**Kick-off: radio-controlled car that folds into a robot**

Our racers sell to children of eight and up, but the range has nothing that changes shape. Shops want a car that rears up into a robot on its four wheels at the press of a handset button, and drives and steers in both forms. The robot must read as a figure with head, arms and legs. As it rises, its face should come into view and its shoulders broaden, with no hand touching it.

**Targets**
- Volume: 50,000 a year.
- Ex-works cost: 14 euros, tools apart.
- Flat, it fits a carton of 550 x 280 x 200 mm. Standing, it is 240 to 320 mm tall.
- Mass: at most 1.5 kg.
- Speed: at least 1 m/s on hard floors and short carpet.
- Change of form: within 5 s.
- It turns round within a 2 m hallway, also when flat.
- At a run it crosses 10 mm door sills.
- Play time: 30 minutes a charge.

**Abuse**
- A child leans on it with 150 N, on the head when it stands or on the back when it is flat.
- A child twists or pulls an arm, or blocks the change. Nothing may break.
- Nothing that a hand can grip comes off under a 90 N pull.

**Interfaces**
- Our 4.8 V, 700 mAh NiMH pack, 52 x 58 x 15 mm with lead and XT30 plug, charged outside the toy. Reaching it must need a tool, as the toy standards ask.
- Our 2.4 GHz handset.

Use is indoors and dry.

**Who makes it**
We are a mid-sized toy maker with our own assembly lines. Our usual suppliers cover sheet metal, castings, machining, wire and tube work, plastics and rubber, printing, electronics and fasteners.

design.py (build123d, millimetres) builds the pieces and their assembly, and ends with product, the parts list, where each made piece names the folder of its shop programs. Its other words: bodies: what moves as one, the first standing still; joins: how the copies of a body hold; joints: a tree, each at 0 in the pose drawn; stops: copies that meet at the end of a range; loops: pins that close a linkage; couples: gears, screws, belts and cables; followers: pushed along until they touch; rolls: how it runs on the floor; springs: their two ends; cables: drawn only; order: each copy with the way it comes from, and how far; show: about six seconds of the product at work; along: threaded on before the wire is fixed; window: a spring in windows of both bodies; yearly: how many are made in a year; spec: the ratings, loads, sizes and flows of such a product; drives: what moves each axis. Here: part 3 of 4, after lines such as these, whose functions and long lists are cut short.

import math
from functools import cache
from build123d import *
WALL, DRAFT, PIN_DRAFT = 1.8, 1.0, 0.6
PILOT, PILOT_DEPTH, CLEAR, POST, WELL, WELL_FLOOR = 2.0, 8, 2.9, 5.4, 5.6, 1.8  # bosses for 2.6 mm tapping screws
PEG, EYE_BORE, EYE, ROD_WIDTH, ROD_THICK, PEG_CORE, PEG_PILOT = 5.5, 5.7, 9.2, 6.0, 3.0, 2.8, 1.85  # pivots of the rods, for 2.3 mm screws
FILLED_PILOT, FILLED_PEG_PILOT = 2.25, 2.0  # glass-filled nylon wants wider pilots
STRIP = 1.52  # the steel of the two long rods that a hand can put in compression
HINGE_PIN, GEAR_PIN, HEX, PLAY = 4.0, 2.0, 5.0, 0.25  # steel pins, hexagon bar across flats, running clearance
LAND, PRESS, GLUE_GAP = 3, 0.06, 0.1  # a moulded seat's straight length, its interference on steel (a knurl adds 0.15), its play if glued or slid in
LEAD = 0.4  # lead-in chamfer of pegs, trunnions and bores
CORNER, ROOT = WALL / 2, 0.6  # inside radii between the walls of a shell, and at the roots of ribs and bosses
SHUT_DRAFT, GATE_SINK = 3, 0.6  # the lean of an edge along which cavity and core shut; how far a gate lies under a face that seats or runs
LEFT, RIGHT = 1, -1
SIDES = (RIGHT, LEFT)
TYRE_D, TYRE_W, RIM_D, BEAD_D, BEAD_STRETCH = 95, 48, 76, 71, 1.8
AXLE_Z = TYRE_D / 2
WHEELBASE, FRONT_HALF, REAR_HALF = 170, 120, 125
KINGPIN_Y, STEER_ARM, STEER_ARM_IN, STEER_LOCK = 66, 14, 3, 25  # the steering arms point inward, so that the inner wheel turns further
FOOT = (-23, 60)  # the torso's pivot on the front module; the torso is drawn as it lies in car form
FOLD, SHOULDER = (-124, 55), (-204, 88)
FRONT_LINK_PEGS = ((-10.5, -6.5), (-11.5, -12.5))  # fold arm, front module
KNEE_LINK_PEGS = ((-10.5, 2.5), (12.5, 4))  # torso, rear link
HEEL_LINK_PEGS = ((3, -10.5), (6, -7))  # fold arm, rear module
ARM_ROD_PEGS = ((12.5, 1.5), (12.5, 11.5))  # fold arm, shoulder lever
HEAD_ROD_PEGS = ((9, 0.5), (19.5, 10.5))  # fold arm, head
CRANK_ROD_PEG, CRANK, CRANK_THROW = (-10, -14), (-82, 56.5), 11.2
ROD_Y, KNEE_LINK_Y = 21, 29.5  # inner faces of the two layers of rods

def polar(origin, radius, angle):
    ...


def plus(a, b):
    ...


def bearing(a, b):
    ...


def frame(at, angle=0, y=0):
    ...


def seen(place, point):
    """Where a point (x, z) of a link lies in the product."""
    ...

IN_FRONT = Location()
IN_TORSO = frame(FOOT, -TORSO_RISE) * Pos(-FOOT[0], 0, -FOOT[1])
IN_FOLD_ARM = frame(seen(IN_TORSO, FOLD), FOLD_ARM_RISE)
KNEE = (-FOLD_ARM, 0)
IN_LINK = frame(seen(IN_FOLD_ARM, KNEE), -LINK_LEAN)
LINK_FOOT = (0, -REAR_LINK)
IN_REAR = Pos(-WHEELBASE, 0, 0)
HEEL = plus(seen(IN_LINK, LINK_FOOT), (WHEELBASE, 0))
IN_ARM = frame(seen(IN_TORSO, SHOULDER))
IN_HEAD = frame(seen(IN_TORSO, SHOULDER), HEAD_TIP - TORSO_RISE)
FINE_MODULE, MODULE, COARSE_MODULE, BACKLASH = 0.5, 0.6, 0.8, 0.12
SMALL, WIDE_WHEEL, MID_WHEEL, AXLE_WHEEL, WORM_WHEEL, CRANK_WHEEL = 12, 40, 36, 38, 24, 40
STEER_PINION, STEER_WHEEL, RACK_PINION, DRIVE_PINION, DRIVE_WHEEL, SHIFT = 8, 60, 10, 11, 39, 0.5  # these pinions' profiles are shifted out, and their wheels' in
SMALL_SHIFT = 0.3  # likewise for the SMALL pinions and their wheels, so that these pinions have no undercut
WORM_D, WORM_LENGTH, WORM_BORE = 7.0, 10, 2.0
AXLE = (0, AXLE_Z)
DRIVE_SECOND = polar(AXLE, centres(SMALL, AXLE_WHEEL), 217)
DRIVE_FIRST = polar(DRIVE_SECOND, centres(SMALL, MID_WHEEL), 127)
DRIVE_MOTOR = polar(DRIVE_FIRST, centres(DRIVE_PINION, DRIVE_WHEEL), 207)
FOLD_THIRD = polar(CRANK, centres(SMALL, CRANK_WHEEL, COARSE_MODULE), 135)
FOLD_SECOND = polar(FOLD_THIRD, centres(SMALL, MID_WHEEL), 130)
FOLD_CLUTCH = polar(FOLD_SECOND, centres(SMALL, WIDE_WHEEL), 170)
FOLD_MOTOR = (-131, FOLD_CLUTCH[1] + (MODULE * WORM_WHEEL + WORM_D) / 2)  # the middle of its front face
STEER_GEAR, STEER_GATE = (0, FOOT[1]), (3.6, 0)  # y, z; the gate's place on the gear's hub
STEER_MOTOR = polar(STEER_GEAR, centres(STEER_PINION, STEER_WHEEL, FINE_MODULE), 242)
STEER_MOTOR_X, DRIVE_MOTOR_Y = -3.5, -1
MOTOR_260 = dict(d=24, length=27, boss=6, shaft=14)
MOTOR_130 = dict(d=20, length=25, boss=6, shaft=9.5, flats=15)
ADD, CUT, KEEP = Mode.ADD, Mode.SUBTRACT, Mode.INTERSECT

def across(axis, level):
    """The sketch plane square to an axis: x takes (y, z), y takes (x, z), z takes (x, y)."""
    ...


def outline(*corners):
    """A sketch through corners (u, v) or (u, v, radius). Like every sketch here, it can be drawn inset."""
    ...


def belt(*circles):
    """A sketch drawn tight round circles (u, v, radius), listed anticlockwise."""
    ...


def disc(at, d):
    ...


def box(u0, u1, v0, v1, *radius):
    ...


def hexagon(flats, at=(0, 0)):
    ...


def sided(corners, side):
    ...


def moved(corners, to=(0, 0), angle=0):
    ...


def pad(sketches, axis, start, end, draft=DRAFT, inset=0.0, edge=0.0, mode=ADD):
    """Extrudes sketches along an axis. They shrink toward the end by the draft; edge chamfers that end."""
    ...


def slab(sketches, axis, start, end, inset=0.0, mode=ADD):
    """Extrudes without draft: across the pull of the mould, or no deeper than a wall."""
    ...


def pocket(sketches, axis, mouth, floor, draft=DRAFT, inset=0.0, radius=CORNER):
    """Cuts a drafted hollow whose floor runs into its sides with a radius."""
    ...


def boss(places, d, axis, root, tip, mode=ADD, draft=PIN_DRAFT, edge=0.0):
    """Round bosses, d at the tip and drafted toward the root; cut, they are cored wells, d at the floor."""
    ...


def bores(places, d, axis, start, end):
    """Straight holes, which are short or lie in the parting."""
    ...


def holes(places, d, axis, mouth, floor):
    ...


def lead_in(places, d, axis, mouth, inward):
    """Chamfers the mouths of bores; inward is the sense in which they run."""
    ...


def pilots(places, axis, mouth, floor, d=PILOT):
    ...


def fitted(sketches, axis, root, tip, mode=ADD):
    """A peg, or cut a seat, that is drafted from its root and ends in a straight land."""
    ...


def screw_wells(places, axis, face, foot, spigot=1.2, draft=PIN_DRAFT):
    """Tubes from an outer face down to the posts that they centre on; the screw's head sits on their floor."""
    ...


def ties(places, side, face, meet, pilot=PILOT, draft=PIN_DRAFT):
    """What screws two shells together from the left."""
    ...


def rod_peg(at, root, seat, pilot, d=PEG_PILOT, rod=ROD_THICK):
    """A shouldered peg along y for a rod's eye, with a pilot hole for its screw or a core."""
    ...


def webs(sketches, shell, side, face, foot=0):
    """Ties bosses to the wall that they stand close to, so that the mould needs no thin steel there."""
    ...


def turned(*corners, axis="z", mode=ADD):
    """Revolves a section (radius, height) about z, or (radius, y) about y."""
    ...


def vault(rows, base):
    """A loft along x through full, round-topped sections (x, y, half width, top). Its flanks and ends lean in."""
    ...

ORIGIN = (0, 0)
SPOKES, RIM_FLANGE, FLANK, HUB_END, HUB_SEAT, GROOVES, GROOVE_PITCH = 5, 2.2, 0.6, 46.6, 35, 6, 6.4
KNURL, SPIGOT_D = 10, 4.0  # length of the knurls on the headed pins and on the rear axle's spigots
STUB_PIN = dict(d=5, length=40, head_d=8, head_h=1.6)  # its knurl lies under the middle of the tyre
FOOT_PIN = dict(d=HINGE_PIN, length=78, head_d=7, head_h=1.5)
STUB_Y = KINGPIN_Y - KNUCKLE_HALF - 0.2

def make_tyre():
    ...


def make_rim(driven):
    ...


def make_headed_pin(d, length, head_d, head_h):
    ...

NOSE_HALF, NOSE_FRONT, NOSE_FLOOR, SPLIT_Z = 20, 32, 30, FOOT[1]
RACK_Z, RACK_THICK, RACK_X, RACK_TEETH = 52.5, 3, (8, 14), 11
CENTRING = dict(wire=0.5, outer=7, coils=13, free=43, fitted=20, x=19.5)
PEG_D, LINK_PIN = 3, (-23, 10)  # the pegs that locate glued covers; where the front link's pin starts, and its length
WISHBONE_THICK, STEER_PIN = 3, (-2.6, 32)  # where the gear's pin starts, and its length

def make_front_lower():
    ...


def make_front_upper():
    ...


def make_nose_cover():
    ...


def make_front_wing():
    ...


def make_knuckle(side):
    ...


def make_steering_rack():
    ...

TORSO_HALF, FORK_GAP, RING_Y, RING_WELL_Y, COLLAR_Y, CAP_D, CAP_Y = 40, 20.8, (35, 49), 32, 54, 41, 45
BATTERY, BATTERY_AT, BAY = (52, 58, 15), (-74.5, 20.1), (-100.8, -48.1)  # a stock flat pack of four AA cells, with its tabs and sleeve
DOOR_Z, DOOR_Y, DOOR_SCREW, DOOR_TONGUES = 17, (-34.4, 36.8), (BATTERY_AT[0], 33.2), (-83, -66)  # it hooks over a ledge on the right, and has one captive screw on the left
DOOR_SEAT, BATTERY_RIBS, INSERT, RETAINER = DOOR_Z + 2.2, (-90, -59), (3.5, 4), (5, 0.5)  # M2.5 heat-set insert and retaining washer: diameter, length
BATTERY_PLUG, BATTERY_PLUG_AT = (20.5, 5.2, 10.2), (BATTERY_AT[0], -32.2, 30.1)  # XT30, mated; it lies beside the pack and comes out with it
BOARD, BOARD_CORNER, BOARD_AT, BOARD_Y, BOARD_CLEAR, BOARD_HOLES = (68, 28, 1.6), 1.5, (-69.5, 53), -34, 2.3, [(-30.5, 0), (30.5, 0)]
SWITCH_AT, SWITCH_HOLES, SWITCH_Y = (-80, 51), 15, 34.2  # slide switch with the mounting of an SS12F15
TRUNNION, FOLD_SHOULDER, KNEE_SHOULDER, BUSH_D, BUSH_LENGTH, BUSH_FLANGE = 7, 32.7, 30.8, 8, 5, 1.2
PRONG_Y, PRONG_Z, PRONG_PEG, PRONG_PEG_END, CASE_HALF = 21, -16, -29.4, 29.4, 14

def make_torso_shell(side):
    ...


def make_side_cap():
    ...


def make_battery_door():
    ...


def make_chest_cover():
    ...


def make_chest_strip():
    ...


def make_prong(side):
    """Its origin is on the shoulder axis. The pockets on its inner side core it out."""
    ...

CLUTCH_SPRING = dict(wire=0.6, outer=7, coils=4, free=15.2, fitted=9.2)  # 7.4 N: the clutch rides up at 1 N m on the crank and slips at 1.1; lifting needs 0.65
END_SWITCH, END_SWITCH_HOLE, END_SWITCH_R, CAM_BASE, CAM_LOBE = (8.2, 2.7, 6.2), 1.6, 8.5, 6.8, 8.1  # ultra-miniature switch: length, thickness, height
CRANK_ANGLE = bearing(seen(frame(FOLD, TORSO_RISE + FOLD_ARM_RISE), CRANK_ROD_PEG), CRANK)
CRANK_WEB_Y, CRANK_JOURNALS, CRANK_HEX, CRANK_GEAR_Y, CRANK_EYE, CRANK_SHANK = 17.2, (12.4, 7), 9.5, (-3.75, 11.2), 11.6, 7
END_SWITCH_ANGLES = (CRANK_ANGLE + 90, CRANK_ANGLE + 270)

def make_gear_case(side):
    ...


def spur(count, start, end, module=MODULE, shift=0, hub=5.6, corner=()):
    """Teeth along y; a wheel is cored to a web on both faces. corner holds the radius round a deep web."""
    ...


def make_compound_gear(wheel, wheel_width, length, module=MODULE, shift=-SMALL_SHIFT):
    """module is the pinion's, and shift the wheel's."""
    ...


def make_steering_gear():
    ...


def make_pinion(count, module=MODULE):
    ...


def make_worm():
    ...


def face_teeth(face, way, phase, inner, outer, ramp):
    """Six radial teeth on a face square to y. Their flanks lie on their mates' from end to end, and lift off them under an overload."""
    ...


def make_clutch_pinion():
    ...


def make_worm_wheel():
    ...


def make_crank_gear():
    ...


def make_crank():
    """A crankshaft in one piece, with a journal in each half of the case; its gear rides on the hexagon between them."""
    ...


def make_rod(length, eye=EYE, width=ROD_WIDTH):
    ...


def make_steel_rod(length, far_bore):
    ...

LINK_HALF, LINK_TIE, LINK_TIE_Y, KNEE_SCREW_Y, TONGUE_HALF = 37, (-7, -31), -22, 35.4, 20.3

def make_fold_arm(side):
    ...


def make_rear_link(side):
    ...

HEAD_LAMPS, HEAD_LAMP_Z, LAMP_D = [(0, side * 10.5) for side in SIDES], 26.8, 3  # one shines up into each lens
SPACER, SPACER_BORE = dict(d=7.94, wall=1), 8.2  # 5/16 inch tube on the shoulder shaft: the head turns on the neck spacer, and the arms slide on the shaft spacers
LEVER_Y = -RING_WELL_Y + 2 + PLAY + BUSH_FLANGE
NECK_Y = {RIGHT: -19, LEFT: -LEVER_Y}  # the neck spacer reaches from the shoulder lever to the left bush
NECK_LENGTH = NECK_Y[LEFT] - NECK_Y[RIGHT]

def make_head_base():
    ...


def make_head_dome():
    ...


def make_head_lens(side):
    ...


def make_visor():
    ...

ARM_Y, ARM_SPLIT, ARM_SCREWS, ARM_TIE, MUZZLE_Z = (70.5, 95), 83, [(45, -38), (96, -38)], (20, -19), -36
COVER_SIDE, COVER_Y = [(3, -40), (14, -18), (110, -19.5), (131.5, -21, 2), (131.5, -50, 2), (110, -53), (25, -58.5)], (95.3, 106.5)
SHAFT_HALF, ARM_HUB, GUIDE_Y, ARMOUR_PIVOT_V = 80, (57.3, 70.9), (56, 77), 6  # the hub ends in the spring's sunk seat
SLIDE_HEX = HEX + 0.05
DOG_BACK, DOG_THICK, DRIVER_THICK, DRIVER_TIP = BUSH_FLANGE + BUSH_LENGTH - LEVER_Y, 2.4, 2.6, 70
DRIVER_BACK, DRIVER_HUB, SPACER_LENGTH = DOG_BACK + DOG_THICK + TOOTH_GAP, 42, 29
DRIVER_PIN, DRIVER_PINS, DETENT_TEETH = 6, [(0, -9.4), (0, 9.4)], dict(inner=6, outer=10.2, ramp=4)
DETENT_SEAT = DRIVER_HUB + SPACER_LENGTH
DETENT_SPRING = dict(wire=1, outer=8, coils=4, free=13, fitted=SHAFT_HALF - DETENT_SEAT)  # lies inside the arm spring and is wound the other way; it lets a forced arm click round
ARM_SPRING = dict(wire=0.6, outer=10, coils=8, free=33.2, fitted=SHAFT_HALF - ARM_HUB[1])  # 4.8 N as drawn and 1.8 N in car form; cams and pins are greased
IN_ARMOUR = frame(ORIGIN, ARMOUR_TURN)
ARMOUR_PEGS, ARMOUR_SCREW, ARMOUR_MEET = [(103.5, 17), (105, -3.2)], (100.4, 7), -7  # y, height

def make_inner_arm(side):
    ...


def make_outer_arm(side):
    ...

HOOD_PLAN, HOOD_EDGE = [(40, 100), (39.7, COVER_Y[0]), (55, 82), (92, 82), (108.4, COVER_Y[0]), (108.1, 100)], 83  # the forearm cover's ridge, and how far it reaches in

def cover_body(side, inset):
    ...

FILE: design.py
@cache
def make_forearm_cover(side):
    if side == RIGHT:
        return make_forearm_cover(LEFT).mirror(Plane.XZ)
    y, (rim, face) = lambda level: side * level, COVER_Y
    with BuildPart(mode=Mode.PRIVATE) as hood:  # the ridge that reaches in over the core
        for x0, x1, rise in ((36, 112, 0), (50, 65, 1), (66, 81, 1.6)):
            with BuildPart(mode=Mode.PRIVATE) as band:
                slab(outline((y(HOOD_EDGE), -12.2 + rise), (y(90), -12.8 + rise), (y(99.5), -19.9), (y(99.5), -20.6), (y(95.3), -20.6), (y(89.3), -14.8), (y(HOOD_EDGE), -14.2)), "x", x0 - 1, x1 + 1)
                pad(box(x0, x1, -30, 0), "y", y(82), y(100), 2, mode=KEEP)
            add(band.part)
        slab(sided(HOOD_PLAN, side), "z", -30, 0, mode=KEEP)
    with BuildPart(mode=Mode.PRIVATE) as room:
        add(cover_body(side, WALL))
        boss(ARM_SCREWS, POST, "y", y(face + 4), y(rim - WALL), CUT)
    with BuildPart() as cover:
        add(cover_body(side, 0))
        add(hood.part)
        pad(outline((44, -48.5), (62, -24.2), (68, -24.2), (82, -46.2)), "y", y(face - 0.5), y(face + 0.9), 40)
        pad(outline((28, -53.2), (90, -49.6), (90, -47), (29, -50.4)), "y", y(face - 1), y(face + 1.2), 20)
        add(room.part, mode=CUT)
        for z in (-28, -43):
            with BuildPart(mode=Mode.PRIVATE) as rib:
                slab(sided([(108.8, 104.6), (108.8, 107.2), (128, 102.2), (129, 99.3)], side), "z", z - 2, z + 2)
                pad(box(100, 135, z - 1.6, z + 1.6), "y", y(98), y(108), 3, mode=KEEP)
            add(rib.part)
        slab([disc(at, POST) for at in ARM_SCREWS], "y", y(rim), y(ARM_Y[1]))
        pilots(ARM_SCREWS, "y", y(ARM_Y[1]), y(face - 1.6))
    return cover.part


@cache
def make_armour(front, side):
    """Half of a shoulder's armour: x runs from the seam, y across the toy, z up the arm."""
    if side == RIGHT:
        return make_armour(front, LEFT).mirror(Plane.XZ)
    out = 1 if front else -1
    x = lambda level: out * level
    section = outline((71, 22.8), (104, 22.8), (110, 16), (110, -3), (103, -9), (71, -9))
    face = outline((71.5, 15.6), (99.5, 15.6), (104, 10.5), (104, 0), (98, -5.5), (71.5, -5.5))
    horn = outline((96, 22), (116.5, 28.5, 2), (122, 26.6, 2), (121, 17.6), (109.5, 2), (106, 2))
    with BuildPart() as armour:
        add(Solid.make_loft([across("x", x(level)) * edge.outer_wire() for level, edge in ((0, section()), (14.5, section(0.25)), (23, face()))], ruled=True))
        pad(horn, "x", 0, x(13.5), edge=1)
        pad(outline((80, 22), (95, 22), (94, 23.6), (81, 23.6)), "x", 0, x(9))  # the pad on top
        pad([outline((108.5, -2), (112.5, -1), (114.5, -19.5), (111.5, -20), (107.5, -6)), outline((67.5, 29), (70, 30.5), (77, 22), (72, 21.5))], "x", 0, x(5.5))
        room = lambda flare: outline((65, 21 + flare), (103.2, 21), (108.2, 15.3), (108.2, -2.2), (102.3, -7.2), (96 + flare, -7.2), (96 + flare, -14), (65, -14))  # its open edges lean, as the mould shuts along them
        far = outline((65.4, 14.6), (98.7, 14.6), (102.4, 10), (102.4, 0.6), (97.5, -3.9), (95.7, -3.9), (95.7, -13.6), (65.4, -13.6))
        with BuildPart(mode=Mode.PRIVATE) as hollow:
            add(Solid.make_loft([across("x", x(level)) * edge.outer_wire() for level, edge in ((0, room(0.7)()), (13.6, room(0)(0.22)), (20.8, far()))], ruled=True))
            r = 2.2 if front else 2.9
            pad([belt((*at, r), (*polar(at, 6, way), r + 0.1)) for at, way in zip(ARMOUR_PEGS, (41, -50))], "x", x(22), 0, PIN_DRAFT, mode=CUT)
        add(hollow.part, mode=CUT)
        pad(outline((101, 26), (112, 32), (117.6, 30), (117.8, 11), (110.2, 0), (110.2, 16.2), (104.2, 23)), "x", 0, x(10.5), SHUT_DRAFT, mode=CUT)
        boss([(ARM_SPLIT, ARMOUR_PIVOT_V)], 3.9, "x", x(21.5), x(16.5))
        if front:
            fitted([disc(at, PEG_D) for at in ARMOUR_PEGS], "x", 0, -5)
            boss([ARMOUR_SCREW], POST, "x", 21.5, ARMOUR_MEET)
            pilots([ARMOUR_SCREW], "x", ARMOUR_MEET, ARMOUR_MEET + PILOT_DEPTH)
        else:
            fitted([disc(at, PEG_D + GLUE_GAP) for at in ARMOUR_PEGS], "x", 0, -5, CUT)
            pilots(ARMOUR_PEGS, "x", -5, -13, 2.6)
            screw_wells([ARMOUR_SCREW], "x", -22, ARMOUR_MEET)
    return armour.part


def hexagon_seat(mouth, far, flats=SLIDE_HEX):
    """Slides on a hexagon bar, which enters at the wide end."""
    fitted(hexagon(flats), "y", mouth, far, CUT)
    pad(hexagon(flats + 2 * LEAD), "y", mouth, mouth + math.copysign(LEAD - 0.1, far - mouth), 45, mode=CUT)


@cache
def make_shoulder_lever():
    with BuildPart() as lever:
        pad(belt((0, 0, 6.5), (*ARM_ROD_PEGS[1], 4.4)), "y", LEVER_Y, LEVER_Y + 3)
        boss([ORIGIN], 10.6, "y", LEVER_Y + 2, NECK_Y[RIGHT], draft=DRAFT)
        rod_peg(ARM_ROD_PEGS[1], LEVER_Y + 2, -ROD_Y - STRIP - PLAY, 8, FILLED_PEG_PILOT, STRIP)
        hexagon_seat(LEVER_Y, NECK_Y[RIGHT])
    return lever.part


@cache
def make_spacer(length):
    with BuildPart() as spacer:
        slab(disc(ORIGIN, SPACER["d"]), "y", 0, length)
        bores([ORIGIN], SPACER["d"] - 2 * SPACER["wall"], "y", 0, length)
    return spacer.part


@cache
def make_arm_dog():
    face = DOG_BACK + DOG_THICK
    with BuildPart() as dog:
        slab(disc(ORIGIN, 2 * DETENT_TEETH["outer"] + 0.6), "y", DOG_BACK, face)
        slab(disc(ORIGIN, 2 * DETENT_TEETH["inner"] - 2), "y", face, DRIVER_BACK - 0.1)
        face_teeth(face, 1, 30, **DETENT_TEETH)
        hexagon_seat(DOG_BACK, DRIVER_BACK)
    return dog.part


@cache
def make_arm_driver():
    # It is free on the shaft, and turns the arm by two pins, far enough from the axis for the arm to slide on them under load
    face, middle = DRIVER_BACK + DRIVER_THICK, (DRIVER_BACK + DRIVER_TIP) / 2
    with BuildPart() as driver:
        slab([disc(ORIGIN, 2 * DETENT_TEETH["outer"] + 0.6), *[disc(at, DRIVER_PIN + 2) for at in DRIVER_PINS]], "y", DRIVER_BACK, face)
        slab(disc(ORIGIN, 9), "y", face, DRIVER_HUB)
        pad([disc(at, DRIVER_PIN) for at in DRIVER_PINS], "y", face, DRIVER_TIP, 0.5, edge=0.5)
        face_teeth(DRIVER_BACK, -1, 0, **DETENT_TEETH)
        for mouth in (DRIVER_BACK, DRIVER_TIP):
            holes(DRIVER_PINS, 2.2, "y", mouth, middle)
        holes([ORIGIN], 5.95, "y", DRIVER_BACK, DRIVER_HUB)
        lead_in([ORIGIN], 6, "y", DRIVER_BACK, 1)
    return driver.part


@cache
def make_bush():
    with BuildPart() as bush:
        turned((0, 0), (5.6, 0), (5.6, BUSH_FLANGE), (BUSH_D / 2, BUSH_FLANGE), (BUSH_D / 2 - 0.05, BUSH_FLANGE + BUSH_LENGTH - 0.4), (BUSH_D / 2 - 0.25, BUSH_FLANGE + BUSH_LENGTH), (0, BUSH_FLANGE + BUSH_LENGTH), axis="y")
        hexagon_seat(0, BUSH_FLANGE + BUSH_LENGTH, HEX + GLUE_GAP)
    return bush.part


SHAFT_THREAD, SHAFT_DRILL = 8, 10.5  # M3 in each end of the shoulder shaft


@cache
def make_shoulder_shaft():
    with BuildPart() as shaft:
        slab(hexagon(HEX), "y", -SHAFT_HALF, SHAFT_HALF)
        for side in SIDES:
            bores([ORIGIN], 3, "y", side * SHAFT_HALF, side * (SHAFT_HALF - SHAFT_THREAD))
            bores([ORIGIN], 2.5, "y", side * SHAFT_HALF, side * (SHAFT_HALF - SHAFT_DRILL))
    return shaft.part


@cache
def make_rear_axle():
    r, end = SPIGOT_D / 2, AXLE_HALF + KNURL
    with BuildPart() as axle:
        slab(hexagon(HEX), "y", -AXLE_HALF, AXLE_HALF)
        for side in SIDES:
            turned((0, side * AXLE_HALF), (r, side * AXLE_HALF), (r, side * (end - 0.5)), (r - 0.5, side * end), (0, side * end), axis="y")
    return axle.part


# ================================================================ rear module; x from the rear axle
REAR_BODY_HALF, REAR_BACK, REAR_TOP, CONE_Y, REAR_TIES, REAR_TIE_Y = 32, -52, 65, 76.9, [(17, 57.5), (17, 34), (-37.5, 58.4)], (-16, -16, 1.2)
REAR_BELLY = (-8, 24)  # the housing's lowest place, where it is gated
AXLE_HALF = REAR_HALF - HUB_SEAT
STRUT_SCREW, STRUT_PEG, STRUT_THICK, STRUT_TAB, STRUT_SINK = (-46, 59), (-47.5, 50), 3, (-38, -24), 0.5
WING_SKIN, WING_LUG, WING_LUG_SCREW = 3, 2.4, (-31, 104)
POD_Y, POD_SCREW, POD_KEY = 16.5, (-29, 0), (-33, -25, -2.5, 2.5, 2)  # a key in the housing's seam, held there by the washer head of its screw
POD_ROWS = [(4, 2.2, 68.5), (0, 6.5, 75), (-9, 10.5, 82), (-22, 13, 87), (-38, 13.8, 88), (REAR_BACK + 0.1, 13.3, 86.5)]  # x, half width, top
NOZZLES, NOZZLE_END, NOZZLE_SCREWS = [(72, 13), (50, 12)], -73.6, [(0, 58.5), (0, 47)]  # height and radius at the root
TIP_D, TIP_SEAT, TAIL_SLOT_Z = 9, -67.6, 52.75  # the clear tips stand on shoulders, each with a lamp; their leads pass a slot in the housing's back
TAIL_LAMPS = [(side * POD_Y, z) for side in SIDES for z, _ in NOZZLES]
MAIN_PLANE, FLAP, PLATE_Y, WING_BASE = ((-18, 113), (-45, 124)), ((-54, 130), (-61, 137.5)), 41, 110
PLATE_TOP = [(-14, WING_BASE), (-14, WING_BASE + 1), *MAIN_PLANE, *FLAP, (-66, 138.5)]
TONGUE_R, SADDLE_HALF, SADDLE_SLOPE, SADDLE_LENGTH, CREST_R = 13.5, 16, 24, 14, 3  # the tongue's round runs on into a saddle, which takes the torso between its prongs
CREST = polar(polar(HEEL, TONGUE_R - CREST_R, 90 - SADDLE_SLOPE), SADDLE_LENGTH, 180 - SADDLE_SLOPE)
IN_LEAD_WAY = frame(polar(HEEL, TONGUE_R, 50), -40)  # the leads leave the tongue midway in the rear link's swing, along z
DRIVE_GEAR_Y, DRIVE_PIN = (3, 9), (-4, 32)  # the wheels' right faces; where the pins start, and their length
DRIVE_POST, MOTOR_PLATE, AXLE_GEAR_Y = 4.2, 1.6, (DRIVE_GEAR_Y[1] + 4 + 3 * PLAY, DRIVE_GEAR_Y[1] + 11)  # the axle gear lies between a rib of each half
BULGE, BULGE_D, BULGE_Y = (-29, 39), 22, 38  # the round cover on the left


@cache
def make_rear_housing(side):
    y, wall_y = lambda level: side * level, REAR_BODY_HALF - 1
    body = outline((REAR_BACK, REAR_TOP, 3), (22, REAR_TOP, 6), (26, 50, 10), (24, 28, 6), (*REAR_BELLY, 20), (REAR_BACK, 26, 8))
    tip, neck = (*HEEL, TONGUE_R), (15, 46, 14)
    tongue, saddle = belt(tip, neck), belt(tip, (*CREST, CREST_R), neck)
    gears, line = [DRIVE_FIRST, DRIVE_SECOND], bearing(AXLE, DRIVE_SECOND)
    thrust_rib = outline(*moved([(8.4, -1.3), (15, -1.3), (15, 1.3), (8.4, 1.3)], AXLE, line)) if side == LEFT else box(-1.4, 1.4, AXLE_Z + 7.4, REAR_TOP - 0.7)
    with BuildPart() as housing:
        pad(body, "y", 0, y(REAR_BODY_HALF), edge=1.2)
        pad(tongue, "y", 0, y(TONGUE_HALF))
        pad(saddle, "y", 0, y(SADDLE_HALF))
        pad(disc(AXLE, 33), "y", y(wall_y), y(CONE_Y - 8), 7.5)
        boss([AXLE], 12, "y", y(CONE_Y - 9), y(CONE_Y))
        for angle, reach in ((0, 21), (60, 18), (120, 18), (180, 18), (270, 18)):  # ribs along the cone
            with BuildPart(mode=Mode.PRIVATE) as rib:
                pad(box(5, 22, -1, 1), "y", y(wall_y), y(CONE_Y - 8.5), 0.5)
                slab(sided([(9, 25), (reach, 25), (reach, wall_y), (reach - 4.6, CONE_Y - 10), (9, CONE_Y - 7)], side), "z", -2, 2, mode=KEEP)
            add(frame(AXLE, angle) * rib.part)
        if side == LEFT:
            pad(disc(BULGE, BULGE_D), "y", wall_y, BULGE_Y, 4, edge=1.5)
            pad(disc(BULGE, BULGE_D), "y", wall_y - 2, BULGE_Y - WALL, 4, inset=WALL, edge=0.5, mode=CUT)
        pocket(body, "y", 0, y(REAR_BODY_HALF - 2), inset=WALL, radius=ROOT)
        (ax, az), (bx, bz), (cx, cz), r = *REAR_TIES, 3.8 if side == LEFT else 2
        corners = [box(ax - r, ax + 15, az - r, az + 15, r), box(bx - r, bx + 15, bz - 15, bz + r, r)] if side == LEFT else []
        webs([*corners, box(cx - r, cx + r, cz, cz + 15)], body, side, REAR_BODY_HALF)
        pocket(tongue, "y", 0, y(TONGUE_HALF - 2), inset=WALL)
        pocket(saddle, "y", 0, y(SADDLE_HALF - WALL), inset=WALL)
        with BuildPart(mode=Mode.PRIVATE) as cone:
            pad(disc(AXLE, 33), "y", y(wall_y - 2), y(CONE_Y - 10), 7.5, inset=WALL - 0.3)
            boss([DRIVE_SECOND], 4.9, "y", y(CONE_Y - 10), y(wall_y - 2), CUT)
            pad(thrust_rib, "y", y(CONE_Y - 10), y(AXLE_GEAR_Y[1] + PLAY), 0.5, mode=CUT)
        add(cone.part, mode=CUT)
        holes([AXLE], BUSH_D + 0.02, "y", y(CONE_Y), y(CONE_Y - 11))
        # Heel bearing, the heel link's peg and the way for the leads
        boss([HEEL], 8, "y", y(TONGUE_HALF - 1), y(12))
        boss([HEEL], 6.8, "y", y(TONGUE_HALF - 1), y(ROD_Y + ROD_THICK + PLAY))
        rod_peg(plus(HEEL, HEEL_LINK_PEGS[1]), y(TONGUE_HALF - 1), y(ROD_Y - PLAY), 6.5)
        holes([HEEL], HINGE_PIN + 0.2, "y", y(11), y(25))
        lead_in([HEEL], HINGE_PIN + 0.2, "y", y(ROD_Y + ROD_THICK + PLAY), -side)
        add(IN_LEAD_WAY * Solid.make_cylinder(1.8, 6, Plane((0, 0, -4))), mode=CUT)
        # Motor seat, gear posts and the ribs that keep the axle gear in mesh
        if side == RIGHT:
            boss([DRIVE_MOTOR], MOTOR_260["d"] + 3, "y", -wall_y, -8)
            boss([DRIVE_MOTOR], MOTOR_260["d"] + 0.22, "y", 0, DRIVE_MOTOR_Y - MOTOR_260["length"], CUT)
            holes([DRIVE_MOTOR], 10.4, "y", 0, -REAR_BODY_HALF + 1.6)
            pad(outline(*moved([(0, -3.2), (15, -3.2), (15, 3.2), (0, 3.2)], DRIVE_MOTOR, -40)), "y", 0, -REAR_BODY_HALF + 1.8, 0.5, inset=-0.25, mode=CUT)
            boss(gears[:1], DRIVE_POST, "y", -wall_y, DRIVE_GEAR_Y[0] - PLAY)
            boss(gears[1:], DRIVE_POST - 0.3, "y", -wall_y, DRIVE_GEAR_Y[1] - PLAY)
            pad(thrust_rib, "y", -wall_y, 0, 0.5, inset=0.35)
            pad(box(-0.75, 0.75, AXLE_Z + 8.1, AXLE_Z + 15), "y", 0, AXLE_GEAR_Y[0] - PLAY, 0.5)
        else:
            for angle, root in ((150, wall_y), (290, BULGE_Y - 1)):
                boss([polar(DRIVE_MOTOR, 8.5, angle)], 3.6, "y", root, DRIVE_MOTOR_Y + MOTOR_PLATE)
            boss(gears[:1], DRIVE_POST, "y", wall_y, DRIVE_GEAR_Y[0] + 11 + PLAY)
            boss(gears[1:], DRIVE_POST, "y", wall_y, DRIVE_GEAR_Y[1] + 11 + PLAY)
            pad(thrust_rib, "y", wall_y, AXLE_GEAR_Y[1] + PLAY, 0.5, inset=0.35)
        bores(NOZZLE_SCREWS, 5.1, "x", REAR_BACK - 1, REAR_BACK + 2.2)
        pad(box(REAR_BACK - 2, REAR_BACK + 3.4, TAIL_SLOT_Z - 1.85, TAIL_SLOT_Z + 1.85), "y", 0, y(17), SHUT_DRAFT, mode=CUT)
        holes(gears, GEAR_PIN + 0.05, "y", 12, DRIVE_PIN[0] - 0.2 if side == RIGHT else sum(DRIVE_PIN) + 0.2)
        for at, meet in zip(REAR_TIES, REAR_TIE_Y):
            ties([at], side, REAR_BODY_HALF, meet)
        boss([STRUT_SCREW], POST, "y", y(wall_y), y(25))
        pilots([STRUT_SCREW], "y", y(REAR_BODY_HALF), y(25))
        bores([STRUT_PEG], 3.2, "y", y(29), y(REAR_BODY_HALF))
        slab(box(*POD_KEY), "z", REAR_TOP - 2.2, REAR_TOP + 1, inset=-0.05, mode=CUT)
    return housing.part


@cache
def make_motor_plate():
    """Ties the drive motor's boss to the first gear's post, and so holds their centre distance."""
    with BuildPart() as plate:
        slab(belt((*DRIVE_MOTOR, 10.6), (*DRIVE_FIRST, 4.4)), "y", 0, MOTOR_PLATE)
        bores([DRIVE_MOTOR], MOTOR_260["boss"] + 0.05, "y", 0, MOTOR_PLATE)
        bores([DRIVE_FIRST], DRIVE_POST + 0.25, "y", 0, MOTOR_PLATE)
    return plate.part


@cache
def make_axle_gear():
    width = AXLE_GEAR_Y[1] - AXLE_GEAR_Y[0]
    with BuildPart() as gear:
        spur(AXLE_WHEEL, 0, width, shift=-SMALL_SHIFT)
        boss([ORIGIN], 9.4, "y", width - 0.5, width + 3.5)
        hexagon_seat(0, width + 3.5, HEX + GLUE_GAP)
    return gear.part


def plane_level(x):
    (x0, z0), (x1, z1) = MAIN_PLANE
    return z0 + (z1 - z0) * (x - x0) / (x1 - x0)


@cache
def make_wing_strut(side):
    (rear, front), inner = STRUT_TAB, side * REAR_BODY_HALF
    under = lambda x: (x, plane_level(x) - WING_SKIN)
    with BuildPart() as strut:
        slab(outline((-54, 44, 3), (-43, 43, 3), (-40, 62), (-41, 91, 3), (-21, 96, 2), under(-21), under(front), (front, plane_level(front)), (rear, plane_level(rear)), under(rear), under(-44), (-55, 109, 2), (-50, 92)), "y", inner, inner + side * STRUT_THICK)
        slab(outline((-51.5, 66), (-43, 66), (-43.6, 90), (-47.5, 91)), "y", inner + side * (STRUT_THICK - 1), inner + side * STRUT_THICK, mode=CUT)
        slab(disc(STRUT_PEG, 3), "y", inner, inner - side * 2)
        bores([STRUT_SCREW], CLEAR, "y", inner, inner + side * STRUT_THICK)
        bores([STRUT_SCREW], WELL, "y", inner + side * (STRUT_THICK - STRUT_SINK), inner + side * STRUT_THICK)
        boss([WING_LUG_SCREW], POST, "y", inner, inner - side * 3.4)
        pilots([WING_LUG_SCREW], "y", inner + side * STRUT_THICK, inner - side * 3.4, FILLED_PILOT)
    return strut.part

@cache
def make_rear_wing():
    fin_y = lambda x, z: 65 + 0.24 * (z - 124) - 0.16 * (x + 62)
    with BuildPart() as wing:
        slab([outline(a, b, (b[0], b[1] - WING_SKIN), (a[0], a[1] - WING_SKIN)) for a, b in (MAIN_PLANE, FLAP)], "y", -PLATE_Y - 1.5, PLATE_Y + 1.5)
        for side in SIDES:
            with BuildPart(mode=Mode.PRIVATE) as plate:
                slab(outline(*PLATE_TOP, (-52, 116), (-46, WING_BASE)), "y", side * 30, side * 50)
                slab(outline((side * (PLATE_Y + 1), 105), (side * (PLATE_Y + 3.2), 105), (side * (PLATE_Y + 2), 140), (side * (PLATE_Y - 0.2), 140)), "x", -80, 0, mode=KEEP)
            add(plate.part)
            with BuildPart(mode=Mode.PRIVATE) as fence:
                pad(box(MAIN_PLANE[1][0] + 1, MAIN_PLANE[0][0] - 1, side * 13, side * 14.8), "z", WING_BASE, 127)
                slab(outline(*[(x, plane_level(x) + rise) for x, rise in ((-50, -1), (-10, -1), (-10, 1.2), (-50, 1.6))]), "y", -20, 20, mode=KEEP)
            add(fence.part)
            fin = [(-76.8, 160), (-76.2, 162.2), (-30, 142), (-15, 113), (-17, WING_BASE), (-46, WING_BASE), (-62, 124)]
            add(Solid.extrude(Face(Wire.make_polygon([(x, side * fin_y(x, z), z) for x, z in fin])), Vector(0, side * WING_SKIN, 0)))
            slab(sided([(-44, PLATE_Y + 2), (-44, fin_y(-44, 111) + 1), (-28, fin_y(-28, 111) + 1), (-28, PLATE_Y + 2)], side), "z", WING_BASE, WING_BASE + 3)
            slab(sided([(-21, PLATE_Y + 2), (-21, fin_y(-21, 111) + 1), (-17.5, fin_y(-17.5, 111) + 1), (-17.5, PLATE_Y + 2)], side), "z", WING_BASE, WING_BASE + 3)
            pad(box(-37.4, -34.6, side * (PLATE_Y + 2), side * (fin_y(-36, 119) + 0.5)), "z", WING_BASE, 119)  # the fin's gusset
            (x, z), face = WING_LUG_SCREW, REAR_BODY_HALF + STRUT_THICK
            with BuildPart(mode=Mode.PRIVATE) as lug:
                pad(box(x - 5.5, x + 5.5, side * (face + 0.06), side * (face + WING_LUG + 0.15)), "z", 121, z - 4, 0.5)
                slab(outline(*[(u, plane_level(u) - 1) for u in (x - 8, x + 8)], (x + 8, 90), (x - 8, 90)), "y", -50, 50, mode=KEEP)
            add(lug.part)
            bores([WING_LUG_SCREW], CLEAR, "y", side * (face - 1), side * (face + 3))
            slab(box(*STRUT_TAB, side * REAR_BODY_HALF, side * face), "z", 95, 130, inset=-0.05, mode=CUT)
    return wing.part


@cache
def make_exhaust_pods():
    rows = [(1, 3, 71), *[(x, half - WALL, top - WALL) for x, half, top in POD_ROWS[2:-1]], (REAR_BACK - 1, POD_ROWS[-1][1] - WALL, POD_ROWS[-1][2] - WALL)]
    with BuildPart(mode=Mode.PRIVATE) as room:
        add([vault([(x, side * POD_Y, half, top) for x, half, top in rows], REAR_TOP - 1) for side in SIDES])
        pad([box(-32.2, -25.8, side * 2.6, side * 8) for side in SIDES], "z", REAR_TOP - 1, 72.2)
    with BuildPart() as pods:
        add([vault([(x, side * POD_Y, half, top) for x, half, top in POD_ROWS], REAR_TOP) for side in SIDES])
        pad(box(-34, -24, -7, 7), "z", REAR_TOP, 74)
        add(room.part, mode=CUT)
        slab(box(*POD_KEY), "z", REAR_TOP, REAR_TOP - WALL - 0.05)
        pilots([POD_SCREW], "z", REAR_TOP - WALL - 0.05, 72.2, PEG_PILOT)
    return pods.part


@cache
def make_nozzle_block():
    mouths = [((side * POD_Y, z), radius) for side in SIDES for z, radius in NOZZLES]
    with BuildPart() as block:
        def cone(at, stations, mode):
            add(Pos(0, *at) * revolve(outline((stations[0][0], 0), *stations, (stations[-1][0], 0))(), Axis.X, mode=Mode.PRIVATE), mode=mode)

        for at, radius in mouths:
            cone(at, [(REAR_BACK, radius + 0.4), (-56, radius), (-63, radius - 2.2), (-64, radius - 3.4), (TIP_SEAT, radius - 3.8), (TIP_SEAT - 0.4, 6.6), (NOZZLE_END, 6)], ADD)
        for (z, radius), angles in zip(NOZZLES, ((-60, -20, 20, 60), (-125, -70, 70, 125))):
            with BuildPart(mode=Mode.PRIVATE) as rib:
                slab(outline((REAR_BACK, 6), (REAR_BACK, radius + 1.2), (-57, radius + 1), (TIP_SEAT + 0.4, radius - 2.8), (TIP_SEAT + 0.4, 6)), "y", -1, 1)
                pad(box(-0.9, 0.9, 0, 20), "x", REAR_BACK, NOZZLE_END, mode=KEEP)
            add([Pos(0, side * POD_Y, z) * Rot(angle, 0, 0) * rib.part for side in SIDES for angle in angles])
        slab(box(-9, 9, 43.5, 67), "x", REAR_BACK, REAR_BACK - 2)
        boss(NOZZLE_SCREWS, 5, "x", REAR_BACK - 1, REAR_BACK - 5)  # the spigots lie in the housing's seam, and the washer heads of their screws hold them there
        slab([disc(at, 5) for at in NOZZLE_SCREWS], "x", REAR_BACK, REAR_BACK + WALL + 0.05)
        with BuildPart(mode=Mode.PRIVATE) as room:
            for at, radius in mouths:
                cone(at, [(REAR_BACK, radius - 1.4), (-55.7, radius - 1.8), (-62, radius - 3.9), (-63.3, radius - 5.1), (TIP_SEAT + 1.4, radius - 5.5)], ADD)
            pad(box(-30, 30, 60.5, 62.4), "x", -62, REAR_BACK, mode=CUT)
        add(room.part, mode=CUT)
        pad([box(side * POD_Y - 1.5, side * POD_Y + 1.5, 59, 64) for side in SIDES], "x", REAR_BACK, REAR_BACK - 3, mode=CUT)  # way for the upper lamps' leads
        holes(TAIL_LAMPS, TIP_D + GLUE_GAP, "x", NOZZLE_END, TIP_SEAT)
        bores(TAIL_LAMPS, 6.5, "x", TIP_SEAT, TIP_SEAT + 2)
        pilots(NOZZLE_SCREWS, "x", REAR_BACK + WALL + 0.05, REAR_BACK - 4, PEG_PILOT)
    return block.part


@cache
def make_nozzle_tip():
    r, socket = TIP_D / 2, (LAMP_D + GLUE_GAP) / 2
    with BuildPart() as tip:
        turned((socket, 0), (r, 0), (r - 0.05, 5.2, 0.8), (2.6, 5.2), (1.6, 5.8, 2), (0, 5.8), (0, 4.3), (socket - 0.04, 4.3))
        pad(box(0.4 - r, TIP_D, -TIP_D, TIP_D), "z", 0, 6, PIN_DRAFT, mode=KEEP)  # a flat keeps the gate's scar off the seat
    return tip.part


# ================================================================ bought parts and the board
@cache
def make_screw(d, length, head_d=None, head_h=None):
    """Pan-head screw with a cross recess; its shank points to -z."""
    head_d, head_h = head_d or round(1.9 * d, 1), head_h or 0.83 * d
    with BuildPart() as screw:
        turned((0, head_h), (0.65 * d, head_h), (0.94 * d, 0.55 * head_h), *([(0.94 * d, 0.7), (head_d / 2, 0.7)] if head_d > 2 * d else []), (head_d / 2, 0), (d / 2, 0), (d / 2, 0.3 * d - length), (0.3 * d, -length), (0, -length))
        slab([box(-0.5 * d, 0.5 * d, -0.3, 0.3), box(-0.3, 0.3, -0.5 * d, 0.5 * d)], "z", head_h, 0.45 * head_h, mode=CUT)
    return screw.part


@cache
def make_pin(d, length):
    with BuildPart() as pin:
        turned((0, 0), (0.4 * d, 0), (d / 2, 0.1 * d), (d / 2, length - 0.1 * d), (0.4 * d, length), (0, length))
    return pin.part


@cache
def make_spring(wire, outer, fitted, **_):
    with BuildPart() as spring:
        turned((outer / 2 - wire, 0), (outer / 2, 0), (outer / 2, fitted), (outer / 2 - wire, fitted))
    return spring.part


@cache
def make_motor(d, length, boss, shaft, flats=None):
    """Brushed can motor; its shaft points to +z from the front face, its tags lie toward +x."""
    with BuildPart() as motor:
        turned((1.03, 1.6), (boss / 2, 1.6), (boss / 2, 0), (d / 2, 0, 0.8), (d / 2, -length), (5, -length), (5, -length - 2), (0, -length - 2), (0, -length), (1.03, -length))
        if flats:
            slab(box(-d, d, -flats / 2, flats / 2), "z", -40, 5, mode=KEEP)
        else:
            slab(box(4, d / 2 - 1, -3, 3), "z", -length, -length - 2)
    return motor.part


@cache
def make_rotor(d, length, boss, shaft, flats=None):
    with BuildPart() as rotor:
        knurl = GEAR_PIN / 2 + 0.005
        turned((0, 0.1 - length), (GEAR_PIN / 2, 0.1 - length), (GEAR_PIN / 2, 2), (knurl, 2.5), (knurl, shaft - 0.2), (0.8, shaft), (0, shaft))
    return rotor.part


@cache
def make_battery():
    length, width, d = BATTERY
    with BuildPart() as pack:
        slab(belt((d / 2 - width / 2, d / 2, d / 2), (width / 2 - d / 2, d / 2, d / 2)), "x", -length / 2, length / 2)
    return pack.part


@cache
def make_battery_plug():
    with BuildPart() as plug:
        Box(*BATTERY_PLUG)
    return plug.part


@cache
def make_cable_tie():
    with BuildPart() as tie:
        slab([disc(ORIGIN, 4.8), box(1.8, 5.4, -2.2, 2.2)], "z", -1.25, 1.25)
        bores([ORIGIN], 2.8, "z", -1.25, 1.25)
    return tie.part


@cache
def make_washer(bore, outside, thick):
    with BuildPart() as washer:
        turned((bore / 2, 0), (outside / 2, 0), (outside / 2, thick), (bore / 2, thick))
    return washer.part


@cache
def make_insert():
    with BuildPart() as insert:
        turned((1.25, 0), (INSERT[0] / 2, 0), (INSERT[0] / 2, -INSERT[1]), (1.25, -INSERT[1]))
    return insert.part


@cache
def make_end_switch():
    length, thick, high = END_SWITCH
    with BuildPart() as switch:
        slab(box(0, high, -length / 2, length / 2), "y", 0, thick)
        bores([(4.4, way * 2) for way in (-1, 1)], END_SWITCH_HOLE, "y", 0, thick)
        slab(box(0, 2.6, -0.65, 0.65), "y", 0.7, thick - 0.7, mode=CUT)
    return switch.part


@cache
def make_end_switch_plunger():
    with BuildPart() as plunger:
        slab(outline((0, -0.6, 0.5), (2.8, -0.6), (2.8, 0.6), (0, 0.6, 0.5)), "y", 0.75, END_SWITCH[1] - 0.75)
    return plunger.part


@cache
def make_power_switch():
    with BuildPart() as switch:
        slab(box(-9.8, 9.8, -2.8, 2.8, 1), "y", -0.5, 0)
        slab(box(-5.3, 5.3, -2.8, 2.8), "y", -5.5, 0)
        slab(box(-3, 3, -1.55, 1.55), "y", -2, 0, mode=CUT)
        bores([(way * SWITCH_HOLES / 2, 0) for way in (-1, 1)], 2.4, "y", -1, 0)
    return switch.part


@cache
def make_power_slider():
    with BuildPart() as slider:
        slab(box(-1.5, 1.5, -1.5, 1.5), "y", -1.95, 8)
    return slider.part


@cache
def make_lamp():
    with BuildPart() as lamp:
        turned((0, 0), (1.9, 0), (1.9, 1), (1.5, 1), (1.5, 5.16, 1.45), (0, 5.16))
        slab([box(x - 0.25, x + 0.25, -0.25, 0.25) for x in (-1.25, 1.25)], "z", 0, -4)
    return lamp.part


@cache
def make_board():
    length, width, thick = BOARD
    with BuildPart() as board:
        slab(box(-length / 2, length / 2, -width / 2, width / 2, BOARD_CORNER), "z", 0, thick)
        bores(BOARD_HOLES, BOARD_CLEAR, "z", 0, thick)
    return board.part


# ================================================================ placing
X, Y, Z = Vector(1, 0, 0), Vector(0, 1, 0), Vector(0, 0, 1)
HALF_TURN = Rot(0, 0, 180)


def standing(point, way, toward=None):
    """Puts a piece's z along way."""
    return Location(Plane(point, x_dir=toward or (Y if abs(way.X) > 0.9 else X), z_dir=way))


def on_y(at, y, side=LEFT):
    return standing((at[0], y, at[1]), Y * side)


def on_z(at, z, up=1):
    return standing((*at, z), Z * up)


def meshed(angle, count, at, other_count, other_at):
    """The angle at which a gear meshes with one that stands at angle."""
    line = bearing(at, other_at)
    return line + 180 + (line - angle) * count / other_count + 180 / other_count


def spot(place, x, y, z):
    return list((place * Pos(x, y, z)).position)


def way_of(place, x, y, z):
    return [a - b for a, b in zip(spot(place, x, y, z), spot(place, 0, 0, 0))]


def pivot(place, at, y=0):
    return spot(place, at[0], y, at[1])


ROD_ENDS = {  # each rod's two pegs in the product
    "Front link": (seen(IN_FOLD_ARM, FRONT_LINK_PEGS[0]), plus(FOOT, FRONT_LINK_PEGS[1])),
    "Knee link": (seen(IN_TORSO, plus(FOLD, KNEE_LINK_PEGS[0])), seen(IN_LINK, KNEE_LINK_PEGS[1])),
    "Heel link": (seen(IN_FOLD_ARM, plus(KNEE, HEEL_LINK_PEGS[0])), seen(IN_REAR, plus(HEEL, HEEL_LINK_PEGS[1]))),
    "Arm rod": (seen(IN_FOLD_ARM, ARM_ROD_PEGS[0]), seen(IN_ARM, ARM_ROD_PEGS[1])),
    "Head rod": (seen(IN_FOLD_ARM, HEAD_ROD_PEGS[0]), seen(IN_HEAD, HEAD_ROD_PEGS[1])),
    "Crank rod": (seen(IN_TORSO, polar(CRANK, CRANK_THROW, CRANK_ANGLE)), seen(IN_FOLD_ARM, CRANK_ROD_PEG))}


STEEL_RODS = {"Front link": HINGE_PIN + 0.2, "Arm rod": EYE_BORE}  # the bore of each one's far eye


def make_link(name):
    length = math.dist(*ROD_ENDS[name])
    if name in STEEL_RODS:
        return make_steel_rod(length, STEEL_RODS[name])
    return make_rod(length, CRANK_EYE, CRANK_SHANK) if name == "Crank rod" else make_rod(length)


def rod_place(name, side, inner=ROD_Y):
    a, b = ROD_ENDS[name]
    return frame(a, bearing(a, b), inner if side == LEFT else -inner - (STRIP if name in STEEL_RODS else ROD_THICK))


DRIVE_SECOND_ANGLE = meshed(0, AXLE_WHEEL, AXLE, SMALL, DRIVE_SECOND)
DRIVE_FIRST_ANGLE = meshed(DRIVE_SECOND_ANGLE, MID_WHEEL, DRIVE_SECOND, SMALL, DRIVE_FIRST)
DRIVE_MOTOR_ANGLE = meshed(DRIVE_FIRST_ANGLE, DRIVE_WHEEL, DRIVE_FIRST, DRIVE_PINION, DRIVE_MOTOR)
FOLD_THIRD_ANGLE = meshed(CRANK_ANGLE, CRANK_WHEEL, CRANK, SMALL, FOLD_THIRD)
FOLD_SECOND_ANGLE = meshed(FOLD_THIRD_ANGLE, MID_WHEEL, FOLD_THIRD, SMALL, FOLD_SECOND)
FOLD_CLUTCH_ANGLE = meshed(FOLD_SECOND_ANGLE, WIDE_WHEEL, FOLD_SECOND, SMALL, FOLD_CLUTCH)
WORM_ANGLE = (FOLD_CLUTCH_ANGLE - 90) * WORM_WHEEL - 360 * WORM_LENGTH / 2 / (math.pi * MODULE)
STEER_GEAR_ANGLE = 270 + 180 / RACK_PINION
STEER_MOTOR_ANGLE = meshed(STEER_GEAR_ANGLE, STEER_WHEEL, STEER_GEAR, STEER_PINION, STEER_MOTOR)

IN_FOLD_MOTOR = IN_TORSO * standing((FOLD_MOTOR[0], 0, FOLD_MOTOR[1]), X, -Z)
IN_DRIVE_MOTOR = IN_REAR * frame(DRIVE_MOTOR, -40, DRIVE_MOTOR_Y) * standing((0, 0, 0), Y)
IN_STEER_MOTOR = standing((STEER_MOTOR_X, *STEER_MOTOR), X, Z)
IN_BOARD = IN_TORSO * on_y(BOARD_AT, BOARD_Y)
IN_END_SWITCHES = [IN_TORSO * frame(CRANK, angle, CASE_HALF) * Pos(END_SWITCH_R, 0, 0) for angle in END_SWITCH_ANGLES]
IN_POWER_SWITCH = IN_TORSO * frame(SWITCH_AT, 0, SWITCH_Y)
STEERING_TIE, DRIVE_TIE = (FOOT[0] - 9, -16.7, SPLIT_Z), (0, 0, -3.5)  # cable ties behind the walls take the pull off the motors' tags
PLUNGER_TRAVEL, SLIDER_TRAVEL = 0.8, 3
LENGTHWISE = Rot(0, 0, -90) * Rot(0, 180, 0)  # lays a gear's axis along x

if __name__ == "__main__":
    screw, board_screw, long_screw = make_screw(2.6, 8), make_screw(2, 6), make_screw(2.6, 12)
    peg_screw, trunnion_screw = make_screw(2.3, 5, 7.5), make_screw(2.6, 8, 8.5)
    peg_tip, inner_tip = ROD_Y + ROD_THICK + PLAY, ROD_Y - PLAY
    wheels = [(0, side * FRONT_HALF, side) for side in SIDES] + [(-WHEELBASE, side * REAR_HALF, side) for side in SIDES]
    rims = [on_y((x, AXLE_Z), y, side) for x, y, side in wheels]
    assembly = Compound(children=[
        IN_FRONT * make_front_lower(),  # Front housing lower-1
        IN_FRONT * make_front_upper(),  # Front housing upper-1
        IN_FRONT * make_nose_cover(),  # Nose cover-1
        IN_FRONT * make_front_wing(),  # Front wing-1
        Pos(0, -KINGPIN_Y, AXLE_Z) * make_knuckle(RIGHT),  # Knuckle right-1
        Pos(0, KINGPIN_Y, AXLE_Z) * make_knuckle(LEFT),  # Knuckle left-1
        IN_FRONT * make_steering_rack(),  # Steering rack-1
        on_y((CENTRING["x"], RACK_Z + RACK_THICK / 2), -CENTRING["fitted"] / 2) * make_spring(**CENTRING),  # Centring spring-1
        Pos(1.6, *STEER_GEAR) * Rot(STEER_GEAR_ANGLE, 0, 0) * LENGTHWISE * make_steering_gear(),  # Steering gear-1
        standing((STEER_PIN[0], *STEER_GEAR), X) * make_pin(GEAR_PIN, STEER_PIN[1]),  # Gear pin-1
        IN_STEER_MOTOR * make_motor(**MOTOR_130),  # Steering motor-1
        IN_STEER_MOTOR * make_rotor(**MOTOR_130),  # Steering rotor-1
        Pos(1, *STEER_MOTOR) * Rot(STEER_MOTOR_ANGLE, 0, 0) * LENGTHWISE * make_pinion(STEER_PINION, FINE_MODULE),  # Steering pinion-1
        *[on_y(AXLE, side * STUB_Y, -side) * make_headed_pin(**STUB_PIN) for side in SIDES],  # Stub pin
        *[place * Rot(0, 0, -side * 8) * make_rim(False) for place, side in zip(rims[:2], SIDES)],  # Front rim
        *[place * make_rim(True) for place in rims[2:]],  # Rear rim
        *[place * Pos(0, 0, -TYRE_W / 2) * make_tyre() for place in rims],  # Tyre
        on_y(FOOT, TORSO_HALF + 1 - FOOT_PIN["head_h"]) * make_headed_pin(**FOOT_PIN),  # Foot pin-1
        on_y(ROD_ENDS["Front link"][1], LINK_PIN[0]) * make_pin(HINGE_PIN, LINK_PIN[1]),  # Link pin-1
        IN_TORSO * make_torso_shell(RIGHT),  # Torso shell right-1
        IN_TORSO * make_torso_shell(LEFT),  # Torso shell left-1
        *[IN_TORSO * on_y(FOLD, side * TORSO_HALF, side) * make_side_cap() for side in SIDES],  # Side cap
        IN_TORSO * make_chest_cover(),  # Chest cover-1
        IN_TORSO * make_chest_strip(),  # Chest strip-1
        IN_TORSO * frame(SHOULDER) * make_prong(RIGHT),  # Prong right-1
        IN_TORSO * frame(SHOULDER) * make_prong(LEFT),  # Prong left-1
        IN_TORSO * frame(BATTERY_AT) * make_battery(),  # Battery-1
        IN_TORSO * Pos(BATTERY_PLUG_AT) * make_battery_plug(),  # Battery plug-1
        IN_TORSO * make_battery_door(),  # Battery door-1
        IN_TORSO * on_z(DOOR_SCREW, DOOR_Z + 0.2, -1) * make_screw(2.5, 8),  # Door screw-1
        IN_TORSO * on_z(DOOR_SCREW, DOOR_SEAT - RETAINER[1] - 0.1) * make_washer(2.5, *RETAINER),  # Door screw retainer-1
        IN_TORSO * on_z(DOOR_SCREW, DOOR_SEAT + 0.1, -1) * make_insert(),  # Door insert-1
        IN_BOARD * make_board(),  # Main board-1
        IN_POWER_SWITCH * make_power_switch(),  # Power switch-1
        IN_POWER_SWITCH * Pos(SLIDER_TRAVEL / 2, 0, 0) * make_power_slider(),  # Power slider-1
        IN_TORSO * make_gear_case(RIGHT),  # Gear case right-1
        IN_TORSO * make_gear_case(LEFT),  # Gear case left-1
        IN_FOLD_MOTOR * make_motor(**MOTOR_260),  # Motor-1
        IN_FOLD_MOTOR * make_rotor(**MOTOR_260),  # Rotor-1
        IN_FOLD_MOTOR * Pos(0, 0, FOLD_CLUTCH[0] - FOLD_MOTOR[0] - WORM_LENGTH / 2) * Rot(0, 0, WORM_ANGLE) * make_worm(),  # Worm-1
        IN_TORSO * frame(FOLD_CLUTCH, FOLD_CLUTCH_ANGLE) * make_worm_wheel(),  # Worm wheel-1
        IN_TORSO * frame(FOLD_CLUTCH, FOLD_CLUTCH_ANGLE) * make_clutch_pinion(),  # Clutch pinion-1
        IN_TORSO * on_y(FOLD_CLUTCH, 2.2) * make_washer(5.3, 10, 1),  # Clutch washer-1
        IN_TORSO * on_y(FOLD_CLUTCH, 3.2) * make_spring(**CLUTCH_SPRING),  # Clutch spring-1
        IN_TORSO * frame(FOLD_SECOND, FOLD_SECOND_ANGLE, -8.3) * make_compound_gear(WIDE_WHEEL, 4, 11),  # Gear 40 12-1
        IN_TORSO * frame(FOLD_THIRD, FOLD_THIRD_ANGLE, -3.6) * make_compound_gear(MID_WHEEL, 6.8, 14.8, COARSE_MODULE),  # Fold gear-1
        IN_TORSO * frame(CRANK, CRANK_ANGLE) * make_crank_gear(),  # Crank gear-1
        IN_TORSO * frame(CRANK, CRANK_ANGLE) * make_crank(),  # Crank-1
        *[IN_TORSO * on_y(at, -CASE_HALF) * make_pin(GEAR_PIN, 2 * CASE_HALF) for at in (FOLD_CLUTCH, FOLD_SECOND, FOLD_THIRD)],  # Fold gear pin
        *[place * make_end_switch() for place in IN_END_SWITCHES],  # End switch
        *[place * Pos(CAM_LOBE - END_SWITCH_R - out, 0, 0) * make_end_switch_plunger() for place, out in zip(IN_END_SWITCHES, (0, PLUNGER_TRAVEL))],  # End switch plunger
        IN_FOLD_ARM * make_fold_arm(RIGHT),  # Fold arm right-1
        IN_FOLD_ARM * make_fold_arm(LEFT),  # Fold arm left-1
        IN_LINK * make_rear_link(RIGHT),  # Rear link right-1
        IN_LINK * make_rear_link(LEFT),  # Rear link left-1
        IN_LINK * on_y(LINK_FOOT, -35) * make_pin(HINGE_PIN, 70),  # Heel pin-1
        rod_place("Crank rod", LEFT) * make_link("Crank rod"),  # Crank rod-1
        rod_place("Front link", RIGHT) * make_link("Front link"),  # Front link-1
        *[rod_place("Knee link", side, KNEE_LINK_Y) * make_link("Knee link") for side in SIDES],  # Knee link
        *[rod_place("Heel link", side) * make_link("Heel link") for side in SIDES],  # Heel link
        rod_place("Arm rod", RIGHT) * make_link("Arm rod"),  # Arm rod-1
        rod_place("Head rod", LEFT) * make_link("Head rod"),  # Head rod-1
        IN_ARM * make_shoulder_shaft(),  # Shoulder shaft-1
        IN_ARM * make_shoulder_lever(),  # Shoulder lever-1
        IN_ARM * Pos(0, NECK_Y[RIGHT], 0) * make_spacer(NECK_LENGTH),  # Neck spacer-1
        *[IN_ARM * Pos(0, y, 0) * make_spacer(SPACER_LENGTH) for y in (-DETENT_SEAT, DRIVER_HUB)],  # Shaft spacer
        *[IN_ARM * on_y(ORIGIN, side * DETENT_SEAT, side) * make_spring(**DETENT_SPRING) for side in SIDES],  # Detent spring
        *[IN_ARM * turn * Pos(0, -LEVER_Y, 0) * make_bush() for turn in (HALF_TURN, Location())],  # Bush
        *[IN_ARM * turn * make_arm_dog() for turn in (HALF_TURN, Location())],  # Arm dog
        *[IN_ARM * turn * make_arm_driver() for turn in (HALF_TURN, Location())],  # Arm driver
        IN_HEAD * make_head_base(),  # Head base-1
        IN_HEAD * make_head_dome(),  # Head dome-1
        IN_HEAD * make_head_lens(RIGHT),  # Head lens right-1
        IN_HEAD * make_head_lens(LEFT),  # Head lens left-1
        IN_HEAD * make_visor(),  # Visor-1
        *[IN_HEAD * on_z(at, HEAD_LAMP_Z) * make_lamp() for at in HEAD_LAMPS],  # Lamp
        IN_ARM * make_inner_arm(RIGHT),  # Inner arm right-1
        IN_ARM * make_outer_arm(RIGHT),  # Outer arm right-1
        IN_ARM * make_forearm_cover(RIGHT),  # Forearm cover right-1
        IN_ARM * make_inner_arm(LEFT),  # Inner arm left-1
        IN_ARM * make_outer_arm(LEFT),  # Outer arm left-1
        IN_ARM * make_forearm_cover(LEFT),  # Forearm cover left-1
        IN_ARM * IN_ARMOUR * make_armour(True, RIGHT),  # Armour front right-1
        IN_ARM * IN_ARMOUR * make_armour(False, RIGHT),  # Armour rear right-1
        IN_ARM * IN_ARMOUR * make_armour(True, LEFT),  # Armour front left-1
        IN_ARM * IN_ARMOUR * make_armour(False, LEFT),  # Armour rear left-1
        *[IN_ARM * on_y(ORIGIN, side * ARM_HUB[1], side) * make_spring(**ARM_SPRING) for side in SIDES],  # Arm spring
        *[IN_ARM * on_y(ORIGIN, side * SHAFT_HALF, side) * make_screw(3, 6, ARM_SPRING["outer"]) for side in SIDES],  # Shaft screw
        IN_REAR * make_rear_housing(RIGHT),  # Rear housing right-1
        IN_REAR * make_rear_housing(LEFT),  # Rear housing left-1
        IN_DRIVE_MOTOR * make_motor(**MOTOR_260),  # Motor-2
        IN_DRIVE_MOTOR * make_rotor(**MOTOR_260),  # Rotor-2
        IN_REAR * Pos(0, DRIVE_MOTOR_Y, 0) * make_motor_plate(),  # Motor plate-1
        IN_REAR * frame(DRIVE_MOTOR, DRIVE_MOTOR_ANGLE, DRIVE_GEAR_Y[0] - 0.5) * make_pinion(DRIVE_PINION),  # Drive pinion-1
        IN_REAR * frame(DRIVE_FIRST, DRIVE_FIRST_ANGLE, DRIVE_GEAR_Y[0]) * make_compound_gear(DRIVE_WHEEL, 4, 11, shift=-SHIFT),  # Gear 39 12-1
        IN_REAR * frame(DRIVE_SECOND, DRIVE_SECOND_ANGLE, DRIVE_GEAR_Y[1]) * make_compound_gear(MID_WHEEL, 4, 11),  # Gear 36 12-1
        *[IN_REAR * on_y(at, DRIVE_PIN[0]) * make_pin(GEAR_PIN, DRIVE_PIN[1]) for at in (DRIVE_FIRST, DRIVE_SECOND)],  # Gear pin
        IN_REAR * frame(AXLE, 0, AXLE_GEAR_Y[0]) * make_axle_gear(),  # Axle gear-1
        IN_REAR * frame(AXLE) * make_rear_axle(),  # Rear axle-1
        *[IN_REAR * frame(AXLE) * turn * Pos(0, -CONE_Y - PLAY - BUSH_FLANGE, 0) * make_bush() for turn in (Location(), HALF_TURN)],  # Bush
        IN_REAR * make_wing_strut(RIGHT),  # Wing strut right-1
        IN_REAR * make_wing_strut(LEFT),  # Wing strut left-1
